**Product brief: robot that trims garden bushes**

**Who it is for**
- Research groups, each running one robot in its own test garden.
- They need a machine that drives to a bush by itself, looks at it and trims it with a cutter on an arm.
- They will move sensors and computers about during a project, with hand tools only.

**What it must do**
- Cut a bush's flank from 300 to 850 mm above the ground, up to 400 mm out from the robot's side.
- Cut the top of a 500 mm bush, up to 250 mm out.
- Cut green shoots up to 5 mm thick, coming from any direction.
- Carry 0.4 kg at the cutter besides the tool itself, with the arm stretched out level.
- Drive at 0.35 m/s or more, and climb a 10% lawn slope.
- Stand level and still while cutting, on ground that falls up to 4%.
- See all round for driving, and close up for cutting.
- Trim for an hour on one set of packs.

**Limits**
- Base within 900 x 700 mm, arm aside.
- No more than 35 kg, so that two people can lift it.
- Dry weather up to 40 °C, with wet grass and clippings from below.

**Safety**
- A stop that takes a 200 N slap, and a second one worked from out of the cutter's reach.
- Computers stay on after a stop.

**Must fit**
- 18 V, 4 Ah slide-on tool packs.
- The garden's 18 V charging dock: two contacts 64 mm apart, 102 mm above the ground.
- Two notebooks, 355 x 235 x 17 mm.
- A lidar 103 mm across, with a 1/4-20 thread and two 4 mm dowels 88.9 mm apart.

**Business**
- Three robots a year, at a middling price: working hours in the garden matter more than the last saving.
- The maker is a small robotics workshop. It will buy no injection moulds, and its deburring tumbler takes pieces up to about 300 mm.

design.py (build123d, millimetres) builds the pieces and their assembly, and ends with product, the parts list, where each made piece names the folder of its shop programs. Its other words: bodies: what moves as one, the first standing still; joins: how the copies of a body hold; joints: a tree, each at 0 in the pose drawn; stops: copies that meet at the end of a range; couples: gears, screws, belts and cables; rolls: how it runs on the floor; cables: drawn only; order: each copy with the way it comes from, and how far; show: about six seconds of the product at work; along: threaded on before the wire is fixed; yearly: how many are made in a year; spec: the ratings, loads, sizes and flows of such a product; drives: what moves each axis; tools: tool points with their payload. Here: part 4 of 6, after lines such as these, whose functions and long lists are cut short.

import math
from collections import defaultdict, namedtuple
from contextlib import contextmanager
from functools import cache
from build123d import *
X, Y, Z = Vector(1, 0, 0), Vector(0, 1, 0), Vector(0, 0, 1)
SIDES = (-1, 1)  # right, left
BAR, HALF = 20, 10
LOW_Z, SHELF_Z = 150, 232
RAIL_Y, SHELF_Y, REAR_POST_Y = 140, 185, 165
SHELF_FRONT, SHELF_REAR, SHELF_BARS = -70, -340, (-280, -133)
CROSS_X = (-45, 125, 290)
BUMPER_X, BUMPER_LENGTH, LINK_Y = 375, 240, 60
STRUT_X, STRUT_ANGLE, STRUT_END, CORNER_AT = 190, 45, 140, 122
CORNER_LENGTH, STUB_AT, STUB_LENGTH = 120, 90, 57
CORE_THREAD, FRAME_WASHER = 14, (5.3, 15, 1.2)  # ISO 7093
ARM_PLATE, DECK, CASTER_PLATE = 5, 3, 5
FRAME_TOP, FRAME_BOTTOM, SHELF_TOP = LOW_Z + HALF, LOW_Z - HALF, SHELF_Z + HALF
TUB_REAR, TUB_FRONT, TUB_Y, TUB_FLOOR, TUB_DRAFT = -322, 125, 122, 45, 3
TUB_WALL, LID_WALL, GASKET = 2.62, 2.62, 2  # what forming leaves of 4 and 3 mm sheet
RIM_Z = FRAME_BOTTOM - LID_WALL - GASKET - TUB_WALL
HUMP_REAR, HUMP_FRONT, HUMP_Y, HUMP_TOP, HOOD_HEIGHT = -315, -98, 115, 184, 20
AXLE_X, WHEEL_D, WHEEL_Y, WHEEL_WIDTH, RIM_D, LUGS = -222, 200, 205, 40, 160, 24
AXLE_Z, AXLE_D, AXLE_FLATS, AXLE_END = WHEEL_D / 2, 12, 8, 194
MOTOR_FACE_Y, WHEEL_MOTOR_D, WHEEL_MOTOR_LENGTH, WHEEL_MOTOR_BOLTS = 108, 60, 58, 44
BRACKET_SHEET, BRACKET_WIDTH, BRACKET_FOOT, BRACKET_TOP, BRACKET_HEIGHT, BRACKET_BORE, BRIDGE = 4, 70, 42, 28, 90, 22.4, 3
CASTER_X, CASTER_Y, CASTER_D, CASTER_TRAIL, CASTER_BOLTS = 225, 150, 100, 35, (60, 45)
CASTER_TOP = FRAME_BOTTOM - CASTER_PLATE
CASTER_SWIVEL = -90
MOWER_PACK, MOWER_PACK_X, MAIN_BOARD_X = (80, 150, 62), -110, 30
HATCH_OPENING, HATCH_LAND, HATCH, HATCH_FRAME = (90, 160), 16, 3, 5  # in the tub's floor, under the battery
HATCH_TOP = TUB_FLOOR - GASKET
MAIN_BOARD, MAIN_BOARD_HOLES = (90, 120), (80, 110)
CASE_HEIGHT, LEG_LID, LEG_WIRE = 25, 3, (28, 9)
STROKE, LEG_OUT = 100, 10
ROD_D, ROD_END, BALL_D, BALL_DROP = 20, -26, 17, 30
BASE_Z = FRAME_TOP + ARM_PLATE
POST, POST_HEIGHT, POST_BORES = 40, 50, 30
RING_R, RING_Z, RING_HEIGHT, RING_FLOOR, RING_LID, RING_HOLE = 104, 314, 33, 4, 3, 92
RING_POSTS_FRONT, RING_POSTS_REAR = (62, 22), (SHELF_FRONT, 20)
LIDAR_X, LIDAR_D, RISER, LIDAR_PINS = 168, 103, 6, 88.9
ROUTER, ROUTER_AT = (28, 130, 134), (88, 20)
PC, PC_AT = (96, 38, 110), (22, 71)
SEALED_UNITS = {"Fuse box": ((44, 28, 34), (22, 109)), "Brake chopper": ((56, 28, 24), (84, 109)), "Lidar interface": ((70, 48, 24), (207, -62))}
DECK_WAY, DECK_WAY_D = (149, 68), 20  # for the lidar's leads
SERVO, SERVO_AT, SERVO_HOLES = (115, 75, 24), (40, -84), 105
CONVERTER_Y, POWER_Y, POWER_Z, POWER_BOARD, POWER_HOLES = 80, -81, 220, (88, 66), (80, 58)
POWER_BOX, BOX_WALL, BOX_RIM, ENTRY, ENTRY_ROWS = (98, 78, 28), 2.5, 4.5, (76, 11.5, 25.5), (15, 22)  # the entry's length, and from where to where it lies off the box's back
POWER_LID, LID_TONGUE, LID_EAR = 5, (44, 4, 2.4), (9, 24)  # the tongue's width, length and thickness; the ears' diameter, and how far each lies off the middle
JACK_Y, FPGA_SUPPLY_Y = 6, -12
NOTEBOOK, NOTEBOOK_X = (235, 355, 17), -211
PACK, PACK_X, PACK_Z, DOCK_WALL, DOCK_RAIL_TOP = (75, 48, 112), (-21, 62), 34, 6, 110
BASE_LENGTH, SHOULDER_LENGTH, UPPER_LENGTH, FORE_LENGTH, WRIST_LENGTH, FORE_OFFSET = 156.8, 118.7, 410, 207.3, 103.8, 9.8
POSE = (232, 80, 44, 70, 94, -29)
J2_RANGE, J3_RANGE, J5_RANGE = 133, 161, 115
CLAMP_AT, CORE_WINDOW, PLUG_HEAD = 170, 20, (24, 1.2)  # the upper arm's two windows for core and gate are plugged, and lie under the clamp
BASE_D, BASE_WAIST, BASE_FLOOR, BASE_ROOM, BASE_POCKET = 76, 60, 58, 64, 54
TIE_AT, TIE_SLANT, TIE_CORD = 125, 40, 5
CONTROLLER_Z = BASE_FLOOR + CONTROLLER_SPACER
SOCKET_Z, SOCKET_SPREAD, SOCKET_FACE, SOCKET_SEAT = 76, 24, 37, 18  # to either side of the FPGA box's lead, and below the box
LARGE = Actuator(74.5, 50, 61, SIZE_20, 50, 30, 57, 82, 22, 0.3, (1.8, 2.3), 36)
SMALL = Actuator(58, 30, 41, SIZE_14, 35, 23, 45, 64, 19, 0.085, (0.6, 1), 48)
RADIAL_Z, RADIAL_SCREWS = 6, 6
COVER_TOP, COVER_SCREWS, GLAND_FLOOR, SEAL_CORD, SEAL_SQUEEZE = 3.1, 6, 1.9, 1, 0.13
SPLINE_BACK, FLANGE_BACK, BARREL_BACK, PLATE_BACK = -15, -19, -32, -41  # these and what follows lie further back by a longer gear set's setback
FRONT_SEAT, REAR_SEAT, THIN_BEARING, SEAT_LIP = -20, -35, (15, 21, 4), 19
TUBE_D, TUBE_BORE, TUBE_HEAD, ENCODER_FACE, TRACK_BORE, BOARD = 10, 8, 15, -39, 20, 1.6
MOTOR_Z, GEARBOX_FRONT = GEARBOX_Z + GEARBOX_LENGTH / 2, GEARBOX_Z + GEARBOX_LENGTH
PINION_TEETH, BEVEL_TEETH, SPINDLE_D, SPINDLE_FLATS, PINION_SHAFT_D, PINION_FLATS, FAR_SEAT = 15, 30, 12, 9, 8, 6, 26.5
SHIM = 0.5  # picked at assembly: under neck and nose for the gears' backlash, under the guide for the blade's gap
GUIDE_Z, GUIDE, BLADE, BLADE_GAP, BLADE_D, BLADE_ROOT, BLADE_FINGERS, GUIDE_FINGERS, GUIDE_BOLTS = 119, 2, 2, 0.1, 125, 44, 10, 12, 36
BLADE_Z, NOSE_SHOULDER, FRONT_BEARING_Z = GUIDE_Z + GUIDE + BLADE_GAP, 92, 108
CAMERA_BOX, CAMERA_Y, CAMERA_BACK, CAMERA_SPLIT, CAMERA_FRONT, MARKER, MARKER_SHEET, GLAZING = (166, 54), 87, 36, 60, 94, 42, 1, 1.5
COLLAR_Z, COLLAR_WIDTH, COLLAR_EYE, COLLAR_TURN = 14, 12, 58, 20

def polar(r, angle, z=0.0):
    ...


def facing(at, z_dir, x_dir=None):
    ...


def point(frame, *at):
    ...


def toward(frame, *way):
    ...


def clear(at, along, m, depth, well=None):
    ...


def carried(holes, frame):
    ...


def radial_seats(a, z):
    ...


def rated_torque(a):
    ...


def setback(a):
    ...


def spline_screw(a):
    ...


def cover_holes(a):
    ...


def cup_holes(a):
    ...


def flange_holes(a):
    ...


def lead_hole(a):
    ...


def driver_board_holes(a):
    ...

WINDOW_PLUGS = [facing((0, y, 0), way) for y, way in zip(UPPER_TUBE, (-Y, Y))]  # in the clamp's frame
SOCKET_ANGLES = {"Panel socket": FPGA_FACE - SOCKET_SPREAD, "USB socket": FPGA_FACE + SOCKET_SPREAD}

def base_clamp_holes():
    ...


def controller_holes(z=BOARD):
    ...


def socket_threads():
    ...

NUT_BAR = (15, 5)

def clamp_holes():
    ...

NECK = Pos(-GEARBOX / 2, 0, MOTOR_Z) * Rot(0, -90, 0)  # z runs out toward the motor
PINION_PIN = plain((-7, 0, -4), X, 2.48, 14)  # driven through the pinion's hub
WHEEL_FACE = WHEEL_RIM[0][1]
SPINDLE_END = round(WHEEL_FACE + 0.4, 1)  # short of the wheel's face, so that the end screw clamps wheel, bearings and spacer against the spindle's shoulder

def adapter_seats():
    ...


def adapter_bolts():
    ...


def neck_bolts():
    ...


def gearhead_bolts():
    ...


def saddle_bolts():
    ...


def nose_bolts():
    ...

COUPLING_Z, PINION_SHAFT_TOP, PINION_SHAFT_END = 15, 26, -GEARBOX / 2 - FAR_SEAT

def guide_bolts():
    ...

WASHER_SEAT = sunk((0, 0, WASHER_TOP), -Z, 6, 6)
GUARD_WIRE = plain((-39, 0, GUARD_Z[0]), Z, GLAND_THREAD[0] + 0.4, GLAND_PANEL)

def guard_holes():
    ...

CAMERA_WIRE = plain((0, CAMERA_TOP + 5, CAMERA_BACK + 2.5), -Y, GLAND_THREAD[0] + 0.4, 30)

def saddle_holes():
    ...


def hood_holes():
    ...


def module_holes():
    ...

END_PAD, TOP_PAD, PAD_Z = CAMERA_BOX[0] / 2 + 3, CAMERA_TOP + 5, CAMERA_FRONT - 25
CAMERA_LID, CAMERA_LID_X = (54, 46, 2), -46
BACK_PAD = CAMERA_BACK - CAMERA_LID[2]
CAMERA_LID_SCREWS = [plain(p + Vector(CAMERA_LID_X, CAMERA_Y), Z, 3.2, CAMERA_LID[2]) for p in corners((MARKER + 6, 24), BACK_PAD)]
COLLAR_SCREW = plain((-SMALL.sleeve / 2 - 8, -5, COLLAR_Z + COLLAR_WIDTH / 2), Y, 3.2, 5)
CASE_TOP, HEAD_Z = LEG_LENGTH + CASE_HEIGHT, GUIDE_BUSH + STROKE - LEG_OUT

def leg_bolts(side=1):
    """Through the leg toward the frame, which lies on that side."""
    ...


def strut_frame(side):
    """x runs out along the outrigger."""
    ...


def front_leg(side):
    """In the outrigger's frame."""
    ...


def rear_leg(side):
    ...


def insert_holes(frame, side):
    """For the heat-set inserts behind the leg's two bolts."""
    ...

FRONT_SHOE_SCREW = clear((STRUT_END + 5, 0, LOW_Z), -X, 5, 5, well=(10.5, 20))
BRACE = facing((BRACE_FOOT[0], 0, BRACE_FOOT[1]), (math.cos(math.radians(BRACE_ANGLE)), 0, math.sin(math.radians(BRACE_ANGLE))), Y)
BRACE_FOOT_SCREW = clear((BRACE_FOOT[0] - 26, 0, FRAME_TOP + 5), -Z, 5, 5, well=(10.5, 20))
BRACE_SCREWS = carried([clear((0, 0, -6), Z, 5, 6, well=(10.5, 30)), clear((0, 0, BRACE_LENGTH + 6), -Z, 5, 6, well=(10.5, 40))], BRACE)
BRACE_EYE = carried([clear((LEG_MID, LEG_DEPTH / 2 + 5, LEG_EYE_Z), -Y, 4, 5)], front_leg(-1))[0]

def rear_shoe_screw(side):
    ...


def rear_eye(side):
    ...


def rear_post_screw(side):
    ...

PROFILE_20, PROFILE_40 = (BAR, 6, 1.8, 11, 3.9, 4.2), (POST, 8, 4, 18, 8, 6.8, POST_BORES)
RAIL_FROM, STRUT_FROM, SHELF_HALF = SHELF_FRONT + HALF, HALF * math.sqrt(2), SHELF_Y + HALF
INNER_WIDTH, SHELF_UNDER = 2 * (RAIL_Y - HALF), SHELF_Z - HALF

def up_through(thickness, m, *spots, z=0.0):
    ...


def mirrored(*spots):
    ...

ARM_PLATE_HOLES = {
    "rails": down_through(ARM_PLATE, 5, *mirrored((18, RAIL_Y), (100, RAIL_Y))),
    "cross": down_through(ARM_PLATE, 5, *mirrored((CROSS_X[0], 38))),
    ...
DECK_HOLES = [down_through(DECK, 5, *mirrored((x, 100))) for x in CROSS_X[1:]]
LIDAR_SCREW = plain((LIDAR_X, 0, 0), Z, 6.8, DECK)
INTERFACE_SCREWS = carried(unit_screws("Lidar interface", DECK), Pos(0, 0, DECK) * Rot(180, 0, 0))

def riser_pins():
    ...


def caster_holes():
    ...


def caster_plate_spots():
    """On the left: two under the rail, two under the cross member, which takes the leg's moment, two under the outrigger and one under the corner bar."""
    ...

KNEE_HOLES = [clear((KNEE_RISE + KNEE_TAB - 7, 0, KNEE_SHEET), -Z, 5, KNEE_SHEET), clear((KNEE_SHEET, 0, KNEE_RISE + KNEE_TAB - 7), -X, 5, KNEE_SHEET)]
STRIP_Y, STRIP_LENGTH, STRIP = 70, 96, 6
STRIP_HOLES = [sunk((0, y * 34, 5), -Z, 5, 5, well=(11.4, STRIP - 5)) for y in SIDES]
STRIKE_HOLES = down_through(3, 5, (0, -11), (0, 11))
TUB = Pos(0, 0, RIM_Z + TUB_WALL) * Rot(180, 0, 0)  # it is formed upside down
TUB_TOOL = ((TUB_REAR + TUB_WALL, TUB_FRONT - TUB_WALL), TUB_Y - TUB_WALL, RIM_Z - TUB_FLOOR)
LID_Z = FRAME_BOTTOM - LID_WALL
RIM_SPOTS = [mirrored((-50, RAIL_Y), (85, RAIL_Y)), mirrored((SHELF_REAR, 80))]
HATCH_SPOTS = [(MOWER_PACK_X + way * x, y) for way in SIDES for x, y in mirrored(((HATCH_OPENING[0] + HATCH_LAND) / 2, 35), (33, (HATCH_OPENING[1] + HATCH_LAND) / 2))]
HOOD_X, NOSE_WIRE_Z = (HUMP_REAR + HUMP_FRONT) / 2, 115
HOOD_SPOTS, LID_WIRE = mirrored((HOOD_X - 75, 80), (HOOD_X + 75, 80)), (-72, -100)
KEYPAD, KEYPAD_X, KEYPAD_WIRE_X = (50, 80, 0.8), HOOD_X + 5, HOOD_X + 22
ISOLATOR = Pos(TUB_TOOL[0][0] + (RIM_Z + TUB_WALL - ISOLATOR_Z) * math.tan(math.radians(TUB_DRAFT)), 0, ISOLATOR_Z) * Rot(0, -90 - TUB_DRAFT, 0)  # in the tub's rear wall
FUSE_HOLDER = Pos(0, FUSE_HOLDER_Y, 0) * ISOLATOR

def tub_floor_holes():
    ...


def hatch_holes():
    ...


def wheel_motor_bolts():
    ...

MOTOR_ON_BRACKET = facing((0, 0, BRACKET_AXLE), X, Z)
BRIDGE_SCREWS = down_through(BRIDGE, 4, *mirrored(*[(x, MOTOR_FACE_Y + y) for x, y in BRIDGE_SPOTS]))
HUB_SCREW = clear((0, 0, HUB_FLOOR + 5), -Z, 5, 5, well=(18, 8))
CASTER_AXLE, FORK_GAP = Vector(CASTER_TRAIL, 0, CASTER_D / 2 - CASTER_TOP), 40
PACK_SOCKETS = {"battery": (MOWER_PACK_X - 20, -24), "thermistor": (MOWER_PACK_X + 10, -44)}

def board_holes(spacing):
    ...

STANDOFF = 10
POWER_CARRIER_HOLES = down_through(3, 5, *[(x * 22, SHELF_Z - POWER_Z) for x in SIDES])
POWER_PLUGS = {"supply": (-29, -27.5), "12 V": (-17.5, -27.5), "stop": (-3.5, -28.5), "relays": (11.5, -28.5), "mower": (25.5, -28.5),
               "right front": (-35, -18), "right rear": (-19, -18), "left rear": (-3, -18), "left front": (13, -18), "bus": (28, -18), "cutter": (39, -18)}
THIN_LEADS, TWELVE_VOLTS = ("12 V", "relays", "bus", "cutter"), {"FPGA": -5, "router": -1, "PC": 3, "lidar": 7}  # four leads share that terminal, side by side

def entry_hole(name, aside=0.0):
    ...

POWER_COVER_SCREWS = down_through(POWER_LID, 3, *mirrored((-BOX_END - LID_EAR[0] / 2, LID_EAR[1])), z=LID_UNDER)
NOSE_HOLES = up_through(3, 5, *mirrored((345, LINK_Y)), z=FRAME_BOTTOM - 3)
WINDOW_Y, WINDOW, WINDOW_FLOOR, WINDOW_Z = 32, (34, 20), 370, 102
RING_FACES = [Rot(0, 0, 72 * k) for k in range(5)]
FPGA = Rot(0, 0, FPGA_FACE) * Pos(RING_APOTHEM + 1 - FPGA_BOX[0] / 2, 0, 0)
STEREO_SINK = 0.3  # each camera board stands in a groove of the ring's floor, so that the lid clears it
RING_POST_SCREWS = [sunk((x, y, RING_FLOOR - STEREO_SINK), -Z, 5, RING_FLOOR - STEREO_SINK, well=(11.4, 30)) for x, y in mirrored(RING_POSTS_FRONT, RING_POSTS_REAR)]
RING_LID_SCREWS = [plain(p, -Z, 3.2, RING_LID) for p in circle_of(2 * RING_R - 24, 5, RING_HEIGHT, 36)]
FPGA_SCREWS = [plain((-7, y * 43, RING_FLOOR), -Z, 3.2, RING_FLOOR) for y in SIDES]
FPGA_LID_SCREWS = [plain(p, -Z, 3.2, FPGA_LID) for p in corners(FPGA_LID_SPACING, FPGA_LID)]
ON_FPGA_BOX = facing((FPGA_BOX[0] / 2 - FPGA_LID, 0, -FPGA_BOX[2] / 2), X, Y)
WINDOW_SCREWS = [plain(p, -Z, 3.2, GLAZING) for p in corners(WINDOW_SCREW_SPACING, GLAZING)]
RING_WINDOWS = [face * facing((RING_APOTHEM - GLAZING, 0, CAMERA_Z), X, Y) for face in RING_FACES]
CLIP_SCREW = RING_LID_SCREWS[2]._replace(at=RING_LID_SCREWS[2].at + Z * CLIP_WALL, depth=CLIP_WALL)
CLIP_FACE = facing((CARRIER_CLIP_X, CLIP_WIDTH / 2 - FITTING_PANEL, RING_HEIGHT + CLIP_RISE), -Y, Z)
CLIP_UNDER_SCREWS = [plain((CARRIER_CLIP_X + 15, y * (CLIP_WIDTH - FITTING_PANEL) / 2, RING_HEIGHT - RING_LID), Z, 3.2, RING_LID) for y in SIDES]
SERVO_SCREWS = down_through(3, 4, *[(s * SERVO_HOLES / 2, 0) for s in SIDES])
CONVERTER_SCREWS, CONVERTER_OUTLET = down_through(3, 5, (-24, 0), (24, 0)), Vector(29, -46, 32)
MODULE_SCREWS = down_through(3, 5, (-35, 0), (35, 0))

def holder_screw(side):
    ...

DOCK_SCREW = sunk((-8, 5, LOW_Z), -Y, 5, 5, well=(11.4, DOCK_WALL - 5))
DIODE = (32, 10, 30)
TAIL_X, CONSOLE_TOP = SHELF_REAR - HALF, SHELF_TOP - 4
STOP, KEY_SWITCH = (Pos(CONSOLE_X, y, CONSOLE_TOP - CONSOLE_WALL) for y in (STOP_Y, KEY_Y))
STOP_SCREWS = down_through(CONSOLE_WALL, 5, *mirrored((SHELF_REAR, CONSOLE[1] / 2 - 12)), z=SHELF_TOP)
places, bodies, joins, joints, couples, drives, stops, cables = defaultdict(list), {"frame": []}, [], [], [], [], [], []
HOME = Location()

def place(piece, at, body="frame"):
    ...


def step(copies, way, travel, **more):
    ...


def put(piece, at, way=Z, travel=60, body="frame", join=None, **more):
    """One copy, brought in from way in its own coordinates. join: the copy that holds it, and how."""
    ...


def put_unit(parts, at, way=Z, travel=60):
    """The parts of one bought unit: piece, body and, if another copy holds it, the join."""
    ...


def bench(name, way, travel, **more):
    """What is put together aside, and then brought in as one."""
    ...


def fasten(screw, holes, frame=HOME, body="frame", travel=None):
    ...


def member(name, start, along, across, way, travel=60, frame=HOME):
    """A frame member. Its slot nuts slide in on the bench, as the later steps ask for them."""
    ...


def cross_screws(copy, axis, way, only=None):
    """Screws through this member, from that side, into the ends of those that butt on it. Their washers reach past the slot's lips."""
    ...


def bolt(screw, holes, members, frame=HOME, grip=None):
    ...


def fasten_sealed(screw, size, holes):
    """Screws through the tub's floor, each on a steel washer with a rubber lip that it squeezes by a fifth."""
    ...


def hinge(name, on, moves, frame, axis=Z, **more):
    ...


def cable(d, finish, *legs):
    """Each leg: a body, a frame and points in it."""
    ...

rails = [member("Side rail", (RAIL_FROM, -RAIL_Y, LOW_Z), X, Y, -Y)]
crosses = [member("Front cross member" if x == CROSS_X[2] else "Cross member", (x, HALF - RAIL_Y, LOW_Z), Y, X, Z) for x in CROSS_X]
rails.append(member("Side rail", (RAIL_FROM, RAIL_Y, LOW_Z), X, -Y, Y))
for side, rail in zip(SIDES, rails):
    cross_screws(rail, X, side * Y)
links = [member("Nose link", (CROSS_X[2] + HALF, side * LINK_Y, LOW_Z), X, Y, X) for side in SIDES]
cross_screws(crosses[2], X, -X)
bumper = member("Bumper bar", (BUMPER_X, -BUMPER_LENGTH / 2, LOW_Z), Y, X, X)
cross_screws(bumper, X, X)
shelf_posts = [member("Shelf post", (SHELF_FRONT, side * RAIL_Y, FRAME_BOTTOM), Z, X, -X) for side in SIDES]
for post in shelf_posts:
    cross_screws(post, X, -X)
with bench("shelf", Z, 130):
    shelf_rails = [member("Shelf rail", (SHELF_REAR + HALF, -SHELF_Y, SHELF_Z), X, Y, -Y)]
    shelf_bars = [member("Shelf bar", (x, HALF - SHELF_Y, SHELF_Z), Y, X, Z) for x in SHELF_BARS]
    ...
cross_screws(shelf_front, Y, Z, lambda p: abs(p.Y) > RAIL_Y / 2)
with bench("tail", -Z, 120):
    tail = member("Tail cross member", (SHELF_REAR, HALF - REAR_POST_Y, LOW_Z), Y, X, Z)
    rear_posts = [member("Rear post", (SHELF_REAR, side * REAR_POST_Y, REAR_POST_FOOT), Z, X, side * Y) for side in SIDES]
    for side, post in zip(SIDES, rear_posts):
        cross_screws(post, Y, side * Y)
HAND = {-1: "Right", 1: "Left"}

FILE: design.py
for side in SIDES:
    put(f"{HAND[side]} rear bracket", HOME)
    fasten("Button screw M5x35", [rear_post_screw(side)])

outriggers = {}
for side, rail, post in zip(SIDES, rails, shelf_posts):
    for knee, bar in ((Pos(RAIL_FROM, side * RAIL_Y, FRAME_TOP), rail), (Pos(SHELF_FRONT - HALF, side * RAIL_Y, SHELF_UNDER) * Rot(0, 180, 0), shelf_bars[1])):
        put("Knee brace", knee, X + Z, 30)  # the two carry the frame's bending moment past the post
        bolt("Button screw M5x8", KNEE_HOLES, [bar, post], knee)
    strut = strut_frame(side)
    with bench(f"{HAND[side].lower()} outrigger", side * Y, 160):
        outriggers[side] = member("Outrigger", (STRUT_FROM, 0, LOW_Z), X, -side * Y, Z, frame=strut)
        corner = member("Corner bar", (CORNER_AT, -side * HALF, LOW_Z), -side * Y, Z, -side * Y, frame=strut)
        cross_screws(outriggers[side], X, toward(strut, side * Y))
        member("Nose stub", (CORNER_AT, -side * STUB_AT, FRAME_BOTTOM), -Z, X, -Z, frame=strut)
        cross_screws(corner, X, Z)
    under = Pos(0, 0, CASTER_TOP) if side > 0 else Pos(0, 0, FRAME_BOTTOM) * Rot(180, 0, 0)
    put("Caster plate", under, -side * Z)
    bolt("Button screw M5x10", up_through(CASTER_PLATE, 5, *[(x, side * y) for x, y in caster_plate_spots()], z=CASTER_TOP), [rail, crosses[2], outriggers[side], corner])

# The arm plate with all that is screwed to it from below
PLATE, ON_PLATE = Pos(0, 0, FRAME_TOP), Pos(0, 0, BASE_Z)
with bench("arm plate", Z, 200):
    put("Arm plate", PLATE)
    put("Arm post", ON_PLATE)
    fasten("Button screw M6x16", ARM_PLATE_HOLES["post"], PLATE)
    put("Nut bar", ON_PLATE * Pos(0, PROFILE_40[2] + (NUT_BAR[1] - POST) / 2, 0))
    for x, y in mirrored(RING_POSTS_FRONT):
        member("Front ring post", (x, y, BASE_Z), Z, X, Z)
    fasten("Button screw M5x16", ARM_PLATE_HOLES["ring posts"], PLATE)
    put("Router", ON_PLATE)
    put("Mini PC", ON_PLATE)
    put("Fuse box", ON_PLATE)
    put("Brake chopper", ON_PLATE)
    fasten("Button screw M4x10", ARM_PLATE_HOLES["router"] + ARM_PLATE_HOLES["pc"] + ARM_PLATE_HOLES["24 V"], PLATE)
bolt("Button screw M5x10", ARM_PLATE_HOLES["rails"] + ARM_PLATE_HOLES["cross"], rails + crosses, PLATE)

LIDAR = Pos(LIDAR_X, 0, FRAME_TOP + DECK + RISER)
with bench("deck", Z, 200):
    put("Deck", PLATE)
    riser = put("Lidar riser", LIDAR * Pos(0, 0, -RISER))
    for h in riser_pins():
        put("Dowel 4x10", LIDAR * Pos(h.at.X, h.at.Y, -RISER), join=(riser, "press"))
    put_unit([("Lidar base", "frame"), ("Lidar window", "frame"), ("Lidar cap", "frame")], LIDAR)
    fasten("Tripod screw 6.35x16", [LIDAR_SCREW], PLATE)
    put("Deck grommet", PLATE * Pos(*DECK_WAY), travel=20)
    put("Lidar interface", PLATE * Rot(180, 0, 0))
    fasten("Button screw M4x8", INTERFACE_SCREWS, PLATE)
bolt("Button screw M5x8", sum(DECK_HOLES, []), crosses, PLATE)

# Power box, relays, converter, servo controller, stop button and radio stop
POWER = facing((RAIL_FROM, POWER_Y, POWER_Z), X, Y)
CONVERTER = facing((RAIL_FROM, CONVERTER_Y, SHELF_Z), X, Y)
with bench("power box", Z, 90):
    power_box = put("Power board carrier", POWER)
    for h in POWER_COVER_SCREWS:
        put("Insert M3x4", POWER * Pos(h.at - Z * POWER_LID), travel=15, join=(power_box, "press"))
    put("Cable entry", POWER, -Y, 15, join=(power_box, "press"))
    put("Power box gasket", POWER * Pos(0, 0, POWER_BOX[2]), -X, 20, join=(power_box, "glue"))
bolt("Button screw M5x8", POWER_CARRIER_HOLES, [shelf_front], POWER)
put("Power board", POWER * Pos(0, 0, STANDOFF), travel=40)
fasten("Tapping screw 2.9x9.5", board_holes(POWER_HOLES), POWER * Pos(0, 0, STANDOFF), travel=40)
put("Converter", CONVERTER, Y, 80)
bolt("Button screw M5x8", CONVERTER_SCREWS, [shelf_front], CONVERTER)
for piece, x, bar in (("Relay module", CROSS_X[0] - HALF, crosses[0]), ("Radio stop receiver", TAIL_X, tail)):
    put(piece, facing((x, 0, LOW_Z), -X, -Y), travel=40)
    bolt("Button screw M5x8", MODULE_SCREWS, [bar], places[piece][0])
SERVO_FRAME = Pos(*SERVO_AT, BASE_Z)
put("Servo controller", SERVO_FRAME)
fasten("Button screw M4x8", SERVO_SCREWS, SERVO_FRAME)
with bench("stop", Z, 60):
    put("Stop carrier", HOME)
    for piece, at in (("Stop button", STOP), ("Key switch", KEY_SWITCH)):
        put(piece, at, travel=40)
        put("Stop button nut", at, -Z, 40)
bolt("Button screw M5x10", STOP_SCREWS, [shelf_rear])

# The mower chassis
FLOOR = Pos(0, 0, TUB_FLOOR + TUB_WALL)
MAIN_FACE = FLOOR * Pos(MAIN_BOARD_X, 0, STANDOFF)
WHEEL_MOTORS = {}
with bench("chassis", -Z, 220):
    tub = put("Chassis tub", TUB)
    for side in SIDES:
        wheel, bracket = f"{HAND[side].lower()} wheel", FLOOR * Pos(AXLE_X, side * MOTOR_FACE_Y, 0) * Rot(0, 0, side * 90)
        motor = WHEEL_MOTORS[side] = bracket * MOTOR_ON_BRACKET
        with bench(f"{wheel} drive", None, 0, path=[[0, -side * 82, 0], [0, 0, 120]]):
            put("Motor bracket", bracket)
            gearmotor = put_unit([("Wheel motor", "frame"), ("Wheel axle", wheel)], motor, -Z, 100)
            fasten("Button screw M4x10", wheel_motor_bolts(), motor)
        put("Axle seal", motor, travel=90, join=(tub, "snap"))
        hinge(wheel, "frame", wheel, motor, Z * side)
        drives.append({"joint": wheel, "by": gearmotor, "rated": 4, "peak": 10, "speed": 250, "brake": False})
    fasten_sealed("Button screw M4x8", "M4", tub_floor_holes()[0][:8])
    BRIDGED = FLOOR * Pos(AXLE_X, 0, BRACKET_HEIGHT)
    put("Motor bridge", BRIDGED)
    fasten("Button screw M4x8", BRIDGE_SCREWS, BRIDGED)
    inner_face = TUB_TOOL[0][1] - (RIM_Z + TUB_WALL - NOSE_WIRE_Z) * math.tan(math.radians(TUB_DRAFT))
    put("Twin grommet", Pos(inner_face, 0, NOSE_WIRE_Z) * Rot(0, 90 + TUB_DRAFT, 0), travel=40)
    for piece, at in (("Isolator", ISOLATOR), ("Fuse holder", FUSE_HOLDER)):
        put("Isolator gasket", at, travel=20)
        put(piece, at, travel=40)
        put("Stop button nut", at, -Z, 30)
    put("Hatch frame", FLOOR, travel=120, join=(tub, "glue"))
    put("Main board carrier", MAIN_FACE * Pos(0, 0, -STANDOFF), travel=120)
    fasten_sealed("Tapping screw 2.9x9.5", "M3", tub_floor_holes()[1])
    put("Main board", MAIN_FACE, travel=120)
    fasten("Tapping screw 2.9x9.5", board_holes(MAIN_BOARD_HOLES), MAIN_FACE)
    put("Tub gasket", Pos(0, 0, LID_Z - GASKET))
    step([place("Rim spacer", Pos(x, y, LID_Z - GASKET)) for x, y in sum(RIM_SPOTS, [])], Z, 10)
    with bench("lid", Z, 60):
        lid = put("Tub lid", Pos(0, 0, LID_Z))
        put("Grommet", Pos(*LID_WIRE, LID_Z), travel=20)
        put("Hood gasket", Pos(0, 0, HUMP_TOP))
        keypad_hood = put("Keypad hood", Pos(0, 0, HUMP_TOP + GASKET))
        put("Keypad", Pos(KEYPAD_X, 0, HUMP_TOP + GASKET + HOOD_HEIGHT - KEYPAD[2]), travel=10, join=(keypad_hood, "glue"))
        fasten("Tapping screw 2.9x13", up_through(LID_WALL, 3, *HOOD_SPOTS, z=HUMP_TOP - LID_WALL))
bolt("Button screw M5x12", up_through(FRAME_BOTTOM - RIM_Z, 5, *sum(RIM_SPOTS, []), z=RIM_Z), rails + [tail])
ON_HATCH, UNDER_HATCH = Pos(0, 0, HATCH_TOP), Pos(0, 0, HATCH_TOP - HATCH)
with bench("battery", -Z, 80):
    hatch = put("Battery hatch", UNDER_HATCH)
    put("Hatch gasket", ON_HATCH, travel=20, join=(hatch, "glue"))
    step([place("Hatch spacer", ON_HATCH * Pos(x, y)) for x, y in HATCH_SPOTS], Z, 10)
    put("Mower battery", ON_HATCH, travel=20)
    fasten_sealed("Button screw M4x10", "M4", carried(hatch_holes()[len(HATCH_SPOTS):], UNDER_HATCH))
fasten_sealed("Button screw M4x16", "M4", carried(hatch_holes()[:len(HATCH_SPOTS)], UNDER_HATCH))

rolling = []
for side in SIDES:
    wheel, hub = f"{HAND[side].lower()} wheel", WHEEL_MOTORS[side] * Pos(0, 0, WHEEL_Y - MOTOR_FACE_Y)
    with bench(wheel, side * Y, 60):
        rim = put("Drive wheel", hub, body=wheel)
        rolling.append([wheel, put("Tread", hub, body=wheel, join=(rim, "glue"))])
    fasten("Button screw M5x16", [HUB_SCREW], hub, wheel)
    put("Hub cap", hub, travel=20, body=wheel, join=(rim, "press"))

for side in SIDES:
    fork, wheel, top = f"{HAND[side].lower()} caster", f"{HAND[side].lower()} caster wheel", Pos(CASTER_X, side * CASTER_Y, CASTER_TOP)
    swivel = top * Rot(0, 0, CASTER_SWIVEL)
    axle = swivel * Pos(CASTER_AXLE) * Rot(90, 0, 0)
    step([place("Caster top", top), place("Caster fork", swivel, fork), place("Caster hub", axle, wheel), place("Caster tyre", axle, wheel)], -Z, 150)
    fasten("Button screw M5x8", caster_holes(), top, travel=CASTER_TOP + 10)
    put("Axle bolt", axle * Pos(0, 0, FORK_GAP / 2 + 3), body=fork)
    put("Axle nut", axle * Rot(180, 0, 0) * Pos(0, 0, FORK_GAP / 2 + 3), travel=20, body=fork)
    hinge(fork, "frame", fork, top)
    hinge(wheel, fork, wheel, axle)

with bench("nose", -Z, 100):
    nose = put("Nose", HOME)
    with bench("contacts", X, 60):
        put("Contact bezel", HOME, join=(nose, "glue"))
        for side in SIDES:
            put("Charging contact", Pos(WINDOW_FLOOR, side * WINDOW_Y, WINDOW_Z), X, 40)
            put("Contact nut", facing((WINDOW_FLOOR - 2, side * WINDOW_Y, WINDOW_Z), -X), travel=30)
bolt("Button screw M5x8", NOSE_HOLES, links)
for y, piece, screw, holes in ((-STRIP_Y, "Bumper strip", "Sunk screw M5x10", STRIP_HOLES), (STRIP_Y, "Bumper strip", "Sunk screw M5x10", STRIP_HOLES),
                               (0, "Strike plate", "Button screw M5x8", STRIKE_HOLES)):
    front = facing((BUMPER_X + HALF, y, LOW_Z), X, Z)
    put(piece, front, travel=20)
    bolt(screw, holes, [bumper], front)


# The legs
def build_leg(name, at, way):
    rod = f"{name} rod"
    with bench(f"{name} leg", way, 60):
        housing, guide, _, _, leg_rod = put_unit([("Leg housing", "frame"), ("Rod guide", "frame"), ("Gear case", "frame"), ("Case lid", "frame"), ("Leg rod", rod)], at)
        put("Ball stud", at * Pos(0, 0, ROD_END), -Z, 20, rod)
    joints.append({"name": f"{name} leg", "type": "slide", "on": "frame", "moves": rod, "at": list(at.position), "axis": list(toward(at, -Z)),
                   "range": [-LEG_OUT, STROKE - LEG_OUT]})
    stops.extend([{"joint": f"{name} leg", "at": -LEG_OUT, "between": [leg_rod, housing]}, {"joint": f"{name} leg", "at": STROKE - LEG_OUT, "between": [leg_rod, guide]}])
    drives.append({"joint": f"{name} leg", "by": [housing, leg_rod], "rated": 250, "peak": 250, "speed": 8, "brake": False})  # its driver limits it to the rated 1.8 A


def shoe_with_inserts(piece, frame, leg, side):
    shoe = put(piece, frame)
    for h in insert_holes(leg, side):
        put("Insert M5x8", facing(h.at, -h.along), travel=15, join=(shoe, "press"))  # knurled, and melted in with an iron


LEGS = {}
for side, post in zip(SIDES, rear_posts):
    hand, strut = HAND[side].lower(), strut_frame(side)
    front, rear = LEGS[side, "front"], LEGS[side, "rear"] = strut * front_leg(side), rear_leg(side)
    with bench(f"{hand} front shoe", toward(strut, X), 30):
        shoe_with_inserts(f"{HAND[side]} front shoe", strut, front, -side)
    fasten("Button screw M5x16", [FRONT_SHOE_SCREW], strut)
    with bench(f"{hand} brace", Z, 60):
        put("Leg brace", strut * BRACE)
        put("Brace foot", strut, toward(BRACE, -Z), 30)
        put("Brace head", strut, toward(BRACE, Z), 30)
        fasten("Button screw M5x16", BRACE_SCREWS, strut)
    bolt("Button screw M5x10", [BRACE_FOOT_SCREW], [outriggers[side]], strut)
    build_leg(f"{hand} front", front, toward(front, side * Y))
    fasten("Button screw M5x45", leg_bolts(-side), front)
    fasten("Button screw M4x10", [BRACE_EYE], strut)
    with bench(f"{hand} rear shoe", -X, 30):
        shoe_with_inserts(f"{HAND[side]} rear shoe", HOME, rear, side)
    bolt("Button screw M5x10", [rear_shoe_screw(side)], [post])
    build_leg(f"{hand} rear", rear, toward(rear, -side * Y))
    fasten("Button screw M5x45", leg_bolts(side), rear)
    fasten("Button screw M4x10", [rear_eye(side)])

# The tool packs
DOCKS = {(side, x): Pos(x, side * (RAIL_Y + HALF), 0) * Rot(0, 0, 90 - side * 90) for side in SIDES for x in PACK_X}
for at in DOCKS.values():
    with bench(f"dock {len(places['Pack dock']) + 1}", toward(at, Y), 30):
        dock = put("Pack dock", at)
        put("Dock contacts", at, -Y, 20, join=(dock, "glue"))
        put("Pack diode", at, -Y, 20, join=(dock, "glue"))
    bolt("Sunk screw M5x10", [DOCK_SCREW], rails, at)

# The camera ring
RING = Pos(0, 0, RING_Z)
with bench("camera ring", Z, 80):
    put("Camera ring", RING)
    with bench("fpga", -Z, 30):
        put("FPGA box", RING * FPGA)
        put("FPGA module", RING * FPGA)
        put("FPGA lid", RING * FPGA * ON_FPGA_BOX, travel=10)
        fasten("Tapping screw 2.9x9.5", FPGA_LID_SCREWS, RING * FPGA * ON_FPGA_BOX)
    fasten("Tapping screw 2.9x13", FPGA_SCREWS, RING * FPGA, travel=40)
    for frame in RING_WINDOWS:
        put("Ring window", RING * frame, travel=10)
        fasten("Tapping screw 2.9x9.5", WINDOW_SCREWS, RING * frame)
fasten("Sunk screw M5x16", RING_POST_SCREWS, RING)
for face in RING_FACES:
    put("Stereo pair", RING * face * Pos(0, 0, -STEREO_SINK), travel=40)
FIXED_END = RING * CLIP_FACE
with bench("ring lid", Z, 20):
    put("Ring lid", RING)
    put("Carrier clip", RING, travel=40)
    fasten("Tapping screw 2.9x9.5", CLIP_UNDER_SCREWS, RING)
    put("Carrier fitting", FIXED_END, Z, 40)
    put("Fitting nut", FIXED_END, -Z, 20)
fasten("Tapping screw 2.9x9.5", RING_LID_SCREWS[:2] + RING_LID_SCREWS[3:], RING)
fasten("Tapping screw 2.9x13", [CLIP_SCREW], RING)

# The arm
J1 = Pos(0, 0, BASE_Z + BASE_LENGTH)
SHOULDER = J1 * Rot(0, 0, POSE[0])
J2 = SHOULDER * Pos(0, 0, SHOULDER_LENGTH)
UPPER = J2 * Rot(0, POSE[1], 0)
J3 = UPPER * Pos(0, 0, UPPER_LENGTH)
FORE = J3 * Rot(0, POSE[2], 0)
J4 = FORE * Pos(0, FORE_OFFSET, FORE_LENGTH)
INNER_WRIST = J4 * Rot(0, 0, POSE[3])
J5 = INNER_WRIST * Pos(0, 0, WRIST_LENGTH)
OUTER_WRIST = J5 * Rot(0, POSE[4], 0)
J6 = OUTER_WRIST * Pos(0, 0, WRIST_LENGTH)
TOOL = J6 * Rot(0, 0, POSE[5])
ACROSS, REVERSED = Rot(90, 0, 0), Rot(180, 0, 0)
FOREARM, OUTER_LINK = FORE * Pos(0, 0, FORE_LENGTH) * Rot(0, 180, 0), J6 * REVERSED
SIZE = {LARGE: "Large", SMALL: "Small"}
ACTUATORS = {}


def build_actuator(name, a, fixed, case, moving, out, way, sense, socket_turn=0):
    """case and out: the frames of housing and output; fixed and moving: the links that they are screwed to. The bus socket is turned to face along its link."""
    size, rotor, back = SIZE[a], f"{name} rotor", Pos(0, 0, -setback(a))
    motor, core = case * back, out * back
    slip_ring = core * Rot(0, 0, socket_turn)
    ACTUATORS[name] = (a, motor, slip_ring, fixed)
    with bench(f"{name} actuator", toward(case, way), 70):
        housing = put(f"{size} gear housing", case, body=fixed)
        race = put_unit([(f"{size} roller ring outer", fixed, housing, "press"), (f"{size} roller ring inner", moving)], case, Z, 20)
        put(f"{size} bearing cover", case, Z, 20, fixed)
        fasten("Sunk screw M2.5x8", cover_holes(a), case, fixed)
        put(f"{size} grease seal", case * Pos(0, 0, GLAND_FLOOR + SEAL_CORD / 2), Z, 20, fixed)
        put(f"{size} output hub", out, -Z, 20, moving, (race[1], "press"))
        output = put(f"{size} output flange", out, Z, 30, moving)
        cup = put(f"{size} flexspline", out, -Z, 30, moving)
        fasten(f"Cap screw M{a.gear.cup_screw}x12", cup_holes(a), out, moving, 30)
        put(f"{size} circular spline", case, -Z, 20, fixed)
        with bench(f"{name} motor", toward(case, -Z), 20):
            barrel = put(f"{size} motor housing", motor, body=fixed)
            front = put_unit([("Rotor bearing outer", fixed, barrel, "press"), ("Rotor bearing inner", rotor)], motor * Pos(0, 0, FRONT_SEAT), -Z, 30)
            stator = put(f"{size} stator", motor, -Z, 20, fixed, (barrel, "glue"))
            with bench(f"{name} rotor", toward(case, -Z), 40):
                shaft = put("Rotor shaft", motor, body=rotor, join=(front[1], "press"))
                magnets = put(f"{size} rotor magnets", motor, -Z, 30, rotor, (shaft, "glue"))
                rear = put_unit([("Rotor bearing outer", fixed), ("Rotor bearing inner", rotor, shaft, "press")], motor * Pos(0, 0, REAR_SEAT), -Z, 20)  # the bare shaft stands on the anvil
            wave = put(f"{size} wave generator", motor, Z, 20, rotor, (shaft, "glue"))
        fasten(f"Cap screw M3x{spline_screw(a)}", flange_holes(a), motor, fixed, 35)
        end_plate = put(f"{size} end plate", motor, -Z, 20, fixed, (rear[0], "glue"))
        put("Lead bush", motor * Pos(lead_hole(a)), -Z, 20, fixed, (end_plate, "press"))
        put("Motor encoder ring", motor, -Z, 20, rotor, (shaft, "glue"))
        tube = put("Wire tube", core, Z, 60, moving, (output, "glue"))
        put("Output encoder ring", core, -Z, 20, moving, (tube, "glue"))
        slip = put_unit([("Slip ring case", moving, tube, "glue"), ("Slip ring stem", fixed)], slip_ring, Z, 65)
        board = motor * Pos(0, 0, PLATE_BACK) * REVERSED
        put(f"{size} driver board", board, Z, 20, fixed, (slip[1], "glue"))
        fasten("Cap screw M2x16", driver_board_holes(a), board, fixed)
    hinge(rotor, fixed, rotor, case)
    couples.append({"follows": rotor, "drive": name, "ratio": -sense * a.gear.ratio, "between": [wave, cup], "unit": True})
    drives.append({"joint": name, "by": [stator, magnets], "rated": round(rated_torque(a), 1), "peak": round(rated_torque(a) * a.amps[1] / a.amps[0], 1),
                   "speed": a.speed, "brake": False})


def close_joint(a, frame, body):
    """The radial screws of the link whose socket has this frame."""
    fasten("Sunk screw M3x8" if a is LARGE else "Sunk screw M3x6", radial_seats(a, RADIAL_Z), frame, body)


def cover_joint(a, frame, body, link):
    """The ring lies captive between the shoulders of the two links."""
    put(f"{SIZE[a]} joint ring", frame, None, body=body, join=(link, "clamp"), in_place="opened")


# J1, J4 and J6 are endless, through their slip rings. With the carrier fitted the controller keeps each within half a turn of this pose
hinge("J1", "frame", "shoulder", J1)
hinge("J2", "shoulder", "upper arm", J2, Y, range=[-J2_RANGE - POSE[1], J2_RANGE - POSE[1]])
hinge("J3", "upper arm", "forearm", J3, Y, range=[-J3_RANGE - POSE[2], J3_RANGE - POSE[2]])
hinge("J4", "forearm", "inner wrist", J4)
hinge("J5", "inner wrist", "outer wrist", J5, Y, range=[-J5_RANGE - POSE[4], J5_RANGE - POSE[4]])
hinge("J6", "outer wrist", "trimmer", J6)

UPPER_LINK = UPPER * Rot(0, 0, 180)
CLAMP, CONTROLLER = UPPER_LINK * Pos(0, 0, CLAMP_AT), ON_PLATE * Pos(0, 0, CONTROLLER_Z)
with bench("arm", Z, 220):
    base = put("Arm base", ON_PLATE)
    step([place("Board spacer", ON_PLATE * Pos(h.at)) for h in controller_holes(BASE_FLOOR)], Z, 110)
    put("Arm controller board", CONTROLLER, travel=110)
    fasten("Cap screw M3x12", controller_holes(), CONTROLLER, travel=110)
    for piece, h in zip(SOCKET_ANGLES, socket_threads()):
        put(piece, ON_PLATE * facing(h.at, -h.along), travel=20)

    build_actuator("J1", LARGE, "frame", J1, "shoulder", SHOULDER, Z, 1)
    close_joint(LARGE, J1 * REVERSED, "frame")
    shoulder = put("Shoulder", SHOULDER, Z, 30, "shoulder")
    close_joint(LARGE, SHOULDER, "shoulder")
    cover_joint(LARGE, J1, "frame", base)

    build_actuator("J2", LARGE, "upper arm", UPPER * ACROSS * REVERSED, "shoulder", J2 * ACROSS * REVERSED, -Z, -1)
    close_joint(LARGE, J2 * ACROSS * REVERSED, "shoulder")
    with bench("upper arm", toward(UPPER, -Y), 60):
        upper_arm = put("Upper arm", UPPER_LINK, body="upper arm")
        for at in WINDOW_PLUGS:
            put("Window plug", CLAMP * at, Z, 20, "upper arm", (upper_arm, "press"))
        put("Carrier clamp", CLAMP, X, 50, "upper arm", (upper_arm, "clamp"))
        put("Carrier clamp cap", CLAMP, -X, 50, "upper arm", (upper_arm, "clamp"))
        fasten("Tapping screw 2.9x13", clamp_holes(), CLAMP, "upper arm", 40)
    close_joint(LARGE, UPPER * ACROSS, "upper arm")
    cover_joint(LARGE, J2 * ACROSS, "shoulder", shoulder)

    build_actuator("J3", LARGE, "forearm", FORE * ACROSS, "upper arm", J3 * ACROSS, -Z, 1, 180)
    close_joint(LARGE, J3 * ACROSS, "upper arm")
    forearm = put("Forearm", FOREARM, Y, 60, "forearm")
    close_joint(LARGE, FORE * ACROSS * REVERSED, "forearm")
    cover_joint(LARGE, FORE * ACROSS, "forearm", forearm)
    put("Red tie", FOREARM * Pos(0, 0, TIE_AT) * Rot(0, TIE_SLANT, 0), None, body="forearm", join=(forearm, "tie"), in_place="tied")

    build_actuator("J4", SMALL, "forearm", J4, "inner wrist", INNER_WRIST, Z, 1)
    close_joint(SMALL, J4 * REVERSED, "forearm")
    inner_wrist = put("Inner wrist", INNER_WRIST, Z, 30, "inner wrist")
    close_joint(SMALL, INNER_WRIST, "inner wrist")
    cover_joint(SMALL, J4, "forearm", forearm)

    build_actuator("J5", SMALL, "inner wrist", J5 * ACROSS, "outer wrist", OUTER_WRIST * ACROSS, Z, -1)
    close_joint(SMALL, J5 * ACROSS * REVERSED, "inner wrist")
    outer_wrist = put("Outer wrist", OUTER_LINK, Y, 30, "outer wrist")
    close_joint(SMALL, OUTER_WRIST * ACROSS, "outer wrist")
    cover_joint(SMALL, J5 * ACROSS, "inner wrist", inner_wrist)

    build_actuator("J6", SMALL, "trimmer", TOOL * REVERSED, "outer wrist", OUTER_LINK, -Z, 1)
    close_joint(SMALL, OUTER_LINK, "outer wrist")
fasten("Washer M6", base_clamp_holes(), ON_PLATE, travel=200)
fasten("Cap screw M6x20", base_clamp_holes(), ON_PLATE * Pos(0, -1.6, 0), travel=200)

# The trimmer
MOTOR, COLLAR = TOOL * NECK, TOOL * Rot(0, 0, COLLAR_TURN)
TOOL_END = COLLAR * Pos(COLLAR_EYE, 0, COLLAR_Z) * REVERSED

with bench("trimmer", toward(TOOL, Z), 70):
    gearbox = put("Gearbox", TOOL, body="trimmer")
    far_bearing = put_unit([("Far bearing outer", "trimmer", gearbox, "press"), ("Far bearing inner", "pinion")], MOTOR * Pos(0, 0, PINION_SHAFT_END), Z, 70)
    put("Neck shim", MOTOR, Z, 20, "trimmer")
    with bench("neck", toward(MOTOR, Z), 70):
        neck = put("Motor neck", MOTOR, body="trimmer")
        with bench("pinion shaft", toward(MOTOR, -Z), 40):
            pinion_shaft = put("Pinion shaft", MOTOR, body="pinion")
            put_unit([("Pinion bearing outer", "trimmer", neck, "press"), ("Pinion bearing inner", "pinion", pinion_shaft, "glue")], MOTOR, -Z, 70)
            pinion = put("Bevel pinion", MOTOR, -Z, 70, "pinion", (pinion_shaft, "glue"))
            put("Dowel 2.5x12", MOTOR * facing(PINION_PIN.at + X, X), Z, 20, "pinion", (pinion_shaft, "press"))
        put("Coupling", MOTOR, Z, 50, "pinion", (pinion_shaft, "glue"))
    joins.append([far_bearing[1], pinion_shaft, "glue"])
    fasten("Cap screw M3x14", neck_bolts(), MOTOR, "trimmer", 70)
    cutter_motor = put_unit([("Cutter motor", "trimmer"), ("Cutter motor shaft", "pinion")], MOTOR, Z, 40)
    for h in gearhead_bolts():
        put("Cap screw M4x12", MOTOR * facing(h.at, -h.along), None, body="trimmer", path=[list(toward(MOTOR, -Z) * 14), list(toward(MOTOR, h.at.X, h.at.Y, 0) * 40)])
    put("Nose shim", TOOL * Pos(0, 0, GEARBOX_FRONT), Z, 20, "trimmer")
    with bench("spindle", toward(TOOL, Z), 30):
        spindle_nose = put("Spindle nose", TOOL, body="trimmer")
        bearing = lambda end, z, way: put_unit([(f"{end} spindle bearing outer", "trimmer", spindle_nose, "press"), (f"{end} spindle bearing inner", "blade")], TOOL * Pos(0, 0, z), way, 40)
        races = [bearing("Front", FRONT_BEARING_Z, Z)]
        spindle = put("Spindle", TOOL, Z, 50, "blade")
        put("Spindle spacer", TOOL, -Z, 40, "blade")
        races.append(bearing("Rear", GEARBOX_FRONT, -Z))
        joins.extend([race[1], spindle, "press"] for race in races)
        bevel_wheel = put("Bevel wheel", TOOL, -Z, 20, "blade", (spindle, "glue"))
        wheel_screw = [clear((0, 0, WHEEL_FACE), Z, 5, SPINDLE_END - WHEEL_FACE)]
        fasten("Spindle washer", wheel_screw, TOOL, "blade", 20)
        fasten("Button screw M5x10", wheel_screw, TOOL * Pos(0, 0, -FRAME_WASHER[2]), "blade")
    fasten("Cap screw M3x10", nose_bolts(), TOOL, "trimmer", 45)
    put("Guide shim", TOOL * Pos(0, 0, GUIDE_Z - SHIM), Z, 20, "trimmer")
    put("Entry guide", TOOL, Z, 20, "trimmer")
    fasten("Sunk screw M3x8", guide_bolts(), TOOL, "trimmer")
    put("Blade", TOOL * Pos(0, 0, BLADE_Z), Z, 20, "blade")
    put("Blade washer", TOOL, Z, 20, "blade")
    fasten("Sunk screw M6x14", [WASHER_SEAT], TOOL, "blade")
    adapter = put("Tool adapter", TOOL, -Z, 20, "trimmer")
    fasten("Cap screw M3x10", adapter_bolts(), TOOL, "trimmer", 55)
    put("Guard front", MOTOR, X, 50, "trimmer", (neck, "clamp"))
    with bench("guard back", toward(MOTOR, -X), 50):
        put("Guard back", MOTOR, body="trimmer")
        gland = MOTOR * facing(GUARD_WIRE.at, -Z)
        put("Cable gland", gland, Z, 20, "trimmer")
        put("Gland nut", gland, -Z, 20, "trimmer")
    fasten("Tapping screw 2.9x13", guard_holes(), MOTOR, "trimmer")
    put("Camera saddle", TOOL, Y, 30, "trimmer")
    fasten("Cap screw M4x10", saddle_bolts(), TOOL, "trimmer", 35)
    with bench("tool cameras", toward(TOOL, Y), 60):
        camera_back = put("Camera back", TOOL, body="trimmer")
        gland = TOOL * facing(CAMERA_WIRE.at, Y, X)
        put("Gland nut", gland, -Y, 40, "trimmer")
        put("Cable gland", gland, Z, 20, "trimmer")
        put("Tool cameras", TOOL, Z, 60, "trimmer")
        fasten("Tapping screw 2.9x9.5", module_holes(), TOOL, "trimmer", 50)
        hood = put("Camera hood", TOOL, Z, 50, "trimmer")
        fasten("Tapping screw 2.9x13", hood_holes(), TOOL, "trimmer")
        put("Camera window", TOOL * Pos(0, 0, CAMERA_FRONT - 3), Z, 20, "trimmer", (hood, "glue"))
        camera_lid = put("Camera lid", TOOL, -Z, 20, "trimmer")
        fasten("Tapping screw 2.9x9.5", CAMERA_LID_SCREWS, TOOL, "trimmer")
        for at, way in (((-END_PAD, CAMERA_Y, PAD_Z), -X), ((END_PAD, CAMERA_Y, PAD_Z), X), ((0, TOP_PAD, PAD_Z), Y), ((CAMERA_LID_X, CAMERA_Y, BACK_PAD), -Z)):
            put("Marker plate", TOOL * facing(at, way, X if way.X == 0 else Y), Z, 10, "trimmer", (camera_lid if way.Z else camera_back, "glue"))
    fasten("Tapping screw 2.9x13", saddle_holes(), TOOL, "trimmer")
    with bench("collar", toward(TOOL, -Z), 30):
        put("Carrier collar", COLLAR, body="trimmer", join=(adapter, "clamp"))
        put("Carrier fitting", TOOL_END, Z, 20, "trimmer")
        put("Fitting nut", TOOL_END, -Z, 20, "trimmer")
    fasten("Tapping screw 2.9x13", [COLLAR_SCREW], COLLAR, "trimmer")
fasten("Sunk screw M3x6", [h._replace(at=h.at + h.along * 0.2) for h in adapter_seats()], TOOL, "trimmer")
cover_joint(SMALL, J6, "outer wrist", outer_wrist)
hinge("blade", "trimmer", "blade", TOOL)
hinge("pinion", "trimmer", "pinion", MOTOR)
couples.append({"follows": "pinion", "drive": "blade", "ratio": -BEVEL_TEETH / PINION_TEETH, "between": [pinion, bevel_wheel]})
drives.append({"joint": "blade", "by": cutter_motor, "rated": 10, "peak": 20, "speed": 350, "brake": False})

# The power box's lid, notebooks and packs go on last
put("Power box cover", POWER, -X, 110)
fasten("Cap screw M3x8", POWER_COVER_SCREWS, POWER)
for side in SIDES:
    put(f"{HAND[side]} notebook holder", HOME, travel=40)
    bolt("Button screw M5x10", [holder_screw(side)], [shelf_front])
under = ["Shelf bar-1", "Shelf bar-2"]
for k in range(2):
    notebook = put("Notebook", Pos(NOTEBOOK_X, 0, SHELF_TOP + k * NOTEBOOK[2]), None, path=[[0, 0, 28], [0, 400, 0]])
    joins.extend([notebook, copy, "rests"] for copy in under)
    under = [notebook]
for k, at in enumerate(DOCKS.values(), 1):
    pack = [place("Pack case", at), place("Pack cover", at)]
    step(pack, None, 0, path=[[0, 0, DOCK_RAIL_TOP - PACK_Z + 1], list(toward(at, Y) * 80)])
    joins.append([pack[0], f"Pack dock-{k}", "snap"])


def tidy(steps):
    """A bench with one copy on it is a plain step."""
    out = []
    for s in steps:
        if "group" in s:
            out.append({**s, "steps": tidy(s["steps"])})
        elif s["put"][0][0] == "@" and len(out[-1]["steps"]) == 1:
            out[-1] = {**s, "put": out[-1]["steps"][0]["put"]}
        else:
            out.append(s)
    return out


# ---------------------------------------------------------------- cables

# Where the plugs and terminals stand on the other boards
MAIN_PLUGS = {"battery": (-39, 0), "thermistor": (-39, -12), "right wheel": (-39, -32), "left wheel": (-39, 32), "charge": (39, 0), "link": (39, -32), "keypad": (39, 32)}
CONTROLLER_PLUGS = {"supply": (-11, -12), "host": (11, -12), "arm": (0, 16)}
BUS_PLUG = (-12.5, 0)  # for the link's lead; the slip ring's plug lies opposite
BLACK, BLUE, GREY, RED = "black rubber", "#1c4fa0 plastic", "#e4e4e0 plastic", "#b02018 plastic"


def frame_cable(d, finish, *points):
    cable(d, finish, ("frame", HOME, *points))


def power_plug(name, aside=0.0):
    """Up through the cable entry to this plug."""
    h = entry_hole(name, aside)
    return [point(POWER, p) for p in (h.at - Y * 2, h.at + Y * 1.5, h.at + Y * h.depth, (*POWER_PLUGS[name], min(h.at.Z, 20)))]


def main_plug(name):
    x, y = MAIN_PLUGS[name]
    return [point(MAIN_FACE, x + math.copysign(out, x), y, BOARD + 4) for out in (12, 0)]


def on_side(side, *points):
    return [(x, side * y, z) for x, y, z in points]


# Packs, relays and converter: flat twin leads of 2 x 4 mm2, and of 2 x 10 mm2 to the converter
for side in SIDES:
    rear, front = (x - DIODE[0] / 2 for x in PACK_X)
    frame_cable(4, RED, *on_side(side, (rear, 145, 108), (-52, 145, 108), (-72, 149, 111), (-86, 155, 123), (-89, 156, 138), (-89, 149, 149), (-89, 135, 152), (-88, 90, 154),
                                 (-82, 46, 161), (-80, 26, 164)))
    frame_cable(4, RED, *on_side(side, (front, 145, 98), (32, 144, 98), (10, 135, 98), (-40, 135, 98), (-72, 146, 102), (-91, 156, 118), (-95, 157, 139), (-95, 150, 153),
                                 (-93, 135, 157), (-90, 90, 162), (-83, 46, 169), (-80, 26, 172)))
frame_cable(6, RED, (-72, 26, 186), (-72, 38, 186), (-72, 58, 188), (-70, 72, 192), (-60, 84, 196))
frame_cable(4, RED, (-68, -26, 186), (-68, -40, 185), (-69, -70, 175), (-65, -95, 169), (-54, -103, 168.5), *power_plug("supply"))
frame_cable(3, BLACK, (-63, -26, 176), (-63, -38, 175), (-62, -58, 170), (-53, -68, 168.5), *power_plug("relays"))
arm_socket = lambda piece: [polar(r, SOCKET_ANGLES[piece], BASE_Z + SOCKET_Z) for r in (SOCKET_FACE + 33, SOCKET_FACE + 3)]
frame_cable(8, BLACK, point(CONVERTER, CONVERTER_OUTLET), (-14, 109, 186), (0, 109, 186))  # 2 x 4 mm2; the fused leads behind it have 2 x 1.5 mm2
frame_cable(6, BLACK, (44, 109, 174), (50, 109, 174), (56, 109, 174))
frame_cable(6, BLACK, (0, 101, 171), (-18, 100, 170), (-35, 81, 171), (-36, 58, 172), (-27, 49, 173), (-2, 48, 184), (18, 38, 208), (38, 23, 219), (45, -2, 222), (41, -36, 216), (31, -78, 210), (12, -102, 220),
            (-5, -94, 236), *arm_socket("Panel socket"))
frame_cable(6, BLACK, (0, 112, 171), (-20, 109, 171), (-40, 86, 171), (-42, 57, 170), (-22, 43, 171), (2, 44, 180), (33, 31, 184), (44, 0, 180), (40, -30, 178), (38, -46.5, 178))
frame_cable(3, BLACK, (-6.5, -60, 180), (-17, -58, 175), (-28, -51, 168.5), *power_plug("cutter"))

# Stop button, radio stop and key switch
frame_cable(4, BLACK, point(STOP, 0, 0, -26), (-381, 21, 198), (-366, 16, 196), (-335, 4, 211), (-280, -16, 214), (-130, -64, 214), (-100, -72, 212), (-84, -78, 195), (-70, -81, 173),
            (-54, -82, 168.5), *power_plug("stop"))
frame_cable(3, BLACK, (-362, 16, 185), (-363, 17, 192), (-376, 21, 198), point(STOP, 4, 0, -26))
frame_cable(3, BLACK, point(KEY_SWITCH, 0, 0, -26), (-380, -23, 199), (-366, -20, 196), (-334, -13, 207), (-280, -7, 212), (-130, 0, 212), (-95, 0, 212), (-81, 0, 206), (-77, 0, 195))

# Inside the mower
for side in SIDES:
    frame_cable(5, BLACK, *on_side(side, (AXLE_X, 50, AXLE_Z), (-216, 33, 102), (-195, 30, 100), (-172, 55, 93), (-152, 86, 82), (-85, 90, 72), (-52, 58, 66),
                                   (-36, 36, 63)), *main_plug(f"{HAND[side].lower()} wheel"))
    frame_cable(2, RED if side < 0 else BLACK, *on_side(side, (WINDOW_FLOOR - 6, WINDOW_Y, WINDOW_Z), (350, 30, 103), (310, 8, 118), (260, 1.6, 122),
                                                        (160, 1.6, 113), (136, 1.6, 114.3), (128, 1.6, 114.7), (118, 1.6, 115.2), (112, 1.6, 114.6), (103, 1.3, 109),
                                                        (96, 1.1, 95), (92, 1.1, 71)), *main_plug("charge"))
pack_socket = lambda name: [(*PACK_SOCKETS[name], HATCH_TOP + MOWER_PACK[2] + up) for up in (-6, 8)]  # both leads have the slack to let the hatch down
frame_cable(4, RED, *pack_socket("battery"), (-135, -26, 146), (-158, -28, 163), (-178, -28, 144), (-180, -22, 100), (-196, -14, 68), (-232, -22, 66), (-263, -42, 92), point(FUSE_HOLDER, 0, 4, -26))
frame_cable(4, RED, point(FUSE_HOLDER, 0, -4, -26), (-276, -39, 104), (-265, -20, 106), (-276, -5, 104), point(ISOLATOR, 0, -4, -26))
frame_cable(2, GREY, *pack_socket("thermistor"), (-106, -50, 140), (-124, -60, 156), (-138, -66, 138), (-122, -66, 118), (-80, -44, 116), (-54, -22, 100), (-44, -14, 76), (-34, -12, 65),
            *main_plug("thermistor"))
frame_cable(4, RED, point(ISOLATOR, 0, 4, -26), (-265, 5, 106), (-200, 6, 116), (-150, 4, 118), (-80, 0, 116), (-57, 0, 99), (-47, 0, 75), (-36, 0, 64), *main_plug("battery"))
frame_cable(3, GREY, *[(KEYPAD_WIRE_X, 0, z) for z in (HUMP_TOP + GASKET + HOOD_HEIGHT - KEYPAD[2], HUMP_TOP, 155)], (-174, 6, 134), (-150, 20, 124), (-60, 50, 116), (40, 60, 96),
            (86, 52, 77), (90, 39, 66), *main_plug("keypad"))
frame_cable(4, BLACK, *main_plug("link")[::-1], (93, -44, 70), (84, -68, 84), (0, -92, 98), (-56, -100, 106), (*LID_WIRE, 126), (*LID_WIRE, 134), (*LID_WIRE, 143),
            (-71, -98, 152), (-68, -86, 163), (-64, -68, 168), (-54, -58, 168.5), *power_plug("mower"))

# Legs: two cores for the motor and three for the potentiometer
for (side, end), leg in LEGS.items():
    if end == "front":
        top = [(294, 219, 335), (277, 210, 329), (264, 196, 290)] if side < 0 else [(313, 234, 338), (292, 208, 339), (274, 192, 295)]
        run = top + [(252, 176, 240), (228, 152, 186), (200, 124, 168), (140, 116, 169), (100, 128, 170), (20, 128, 170)]
        run += [(-12, 127, 169), (-29, 117, 168.5)] if side < 0 else [(-20, 123, 170), (-46, 96, 170), (-49, 30, 171), (-47, -20, 171), (-43, -50, 170), (-40, -61, 168.5)]
    else:
        run = [(-368 if side < 0 else -344, 142, 336), (-348 if side < 0 else -336, 124, 324), (-340, 122, 270), (-357, 118, 245), (-354, 118, 218),
               (-330, 122, 212), (-270, 128, 216), (-140, 122, 216)]
        run += [(-100, 112, 212), (-84, 102, 195), (-68, 97, 173), (-48, 95, 168.5)] if side < 0 else [(-108, 70, 215), (-100, -40, 213), (-86, -72, 198), (-68, -80, 173), (-48, -81, 168.5)]
    frame_cable(4, BLACK, *[point(leg, *LEG_WIRE, CASE_TOP + LEG_LID + up) for up in (0, 6)], *on_side(side, *run), *power_plug(f"{HAND[side].lower()} {end}"))

# Computers, lidar and cameras
PC_TOP, PORT_Y = BASE_Z + PC[2] - 6, ROUTER_AT[1] + ROUTER[1] / 2 - 6
pc_port = lambda k: [(PC_AT[0] - 30 + 20 * k, PC_AT[1], PC_TOP + up) for up in (0, 14)]
router_port = lambda k: [(ROUTER_AT[0], PORT_Y + out, BASE_Z + 33 + 20 * k) for out in (0, 16)]
twelve_volts = lambda load: power_plug("12 V", TWELVE_VOLTS[load])[::-1]
INTERFACE_REAR = SEALED_UNITS["Lidar interface"][1][0] - SEALED_UNITS["Lidar interface"][0][0] / 2


def under_deck(angle, y):
    """Through the deck's grommet, at this angle from its middle, to the lidar's interface box."""
    at = Vector(DECK_WAY) + polar(3.5, angle)
    return [at + Z * (FRAME_TOP + DECK + 2), Vector(at.X + 1.5, at.Y, FRAME_TOP - 2), Vector(at.X + 8, (2 * at.Y + y) / 3, LOW_Z - 1), (INTERFACE_REAR, y, LOW_Z - 5)]


frame_cable(3, BLACK, *twelve_volts("lidar"), (-50, -78, 168), (-53, -54, 170), (-52, -20, 172), (-52, 30, 172), (-51, 98, 173), (-22, 127, 174), (20, 128, 174), (100, 128, 174), (132, 114, 176),
            (149, 88, 181), (152, 72, 175), *under_deck(0, 68))
frame_cable(5, BLACK, (131, 36.5, 178), (119, 46, 182), (118, 59, 195), (132, 67, 200), (147, 67, 188), *under_deck(240, 60))
frame_cable(3, BLACK, *twelve_volts("PC"), (-46, -80, 168), (-49, -56, 171), (-48, -30, 171), (-44, 10, 170), (-28, 36, 171), (-14, 44, 180), (-10, 52, 186))
frame_cable(3, BLACK, *twelve_volts("router"), (-36, -87, 168), (-26, -60, 168), (-17, -44, 168), (0, -42, 168), (34, -41, 168), (62, -40, 172), (74, -38, 180))
frame_cable(3, BLACK, *twelve_volts("FPGA"), (-34, -98, 168), (-23, -97, 174), (-19, -93, 194), (-4, -82, 205), (9, -75, 220),
            *[point(RING * FPGA, 0, FPGA_SUPPLY_Y, z) for z in (-72, -54, -38)])
frame_cable(3, BLACK, *power_plug("bus")[::-1], (-32, -50, 167), (-20, -40, 175), (-21, -39, 200), (-22, -37, 256), (-44, -10, 280), (-36, 42, 296), (-16, 66, 297), *pc_port(0)[::-1])
frame_cable(3, BLACK, *pc_port(1), (17, 60, 297), (36, 30, 290), (46, -4, 274), (46, -28, 262), (56, -42, 254), (70, -58, 250), (65, -67, 244), (54, -65, 240), *arm_socket("USB socket"))
frame_cable(3, BLACK, *pc_port(2), (36, 60, 297), (44, 30, 286), (47, 0, 262), (47, -24, 228), (55, -46, 207), (59, -58, 199), (60, -61, BASE_Z + SERVO[2]))
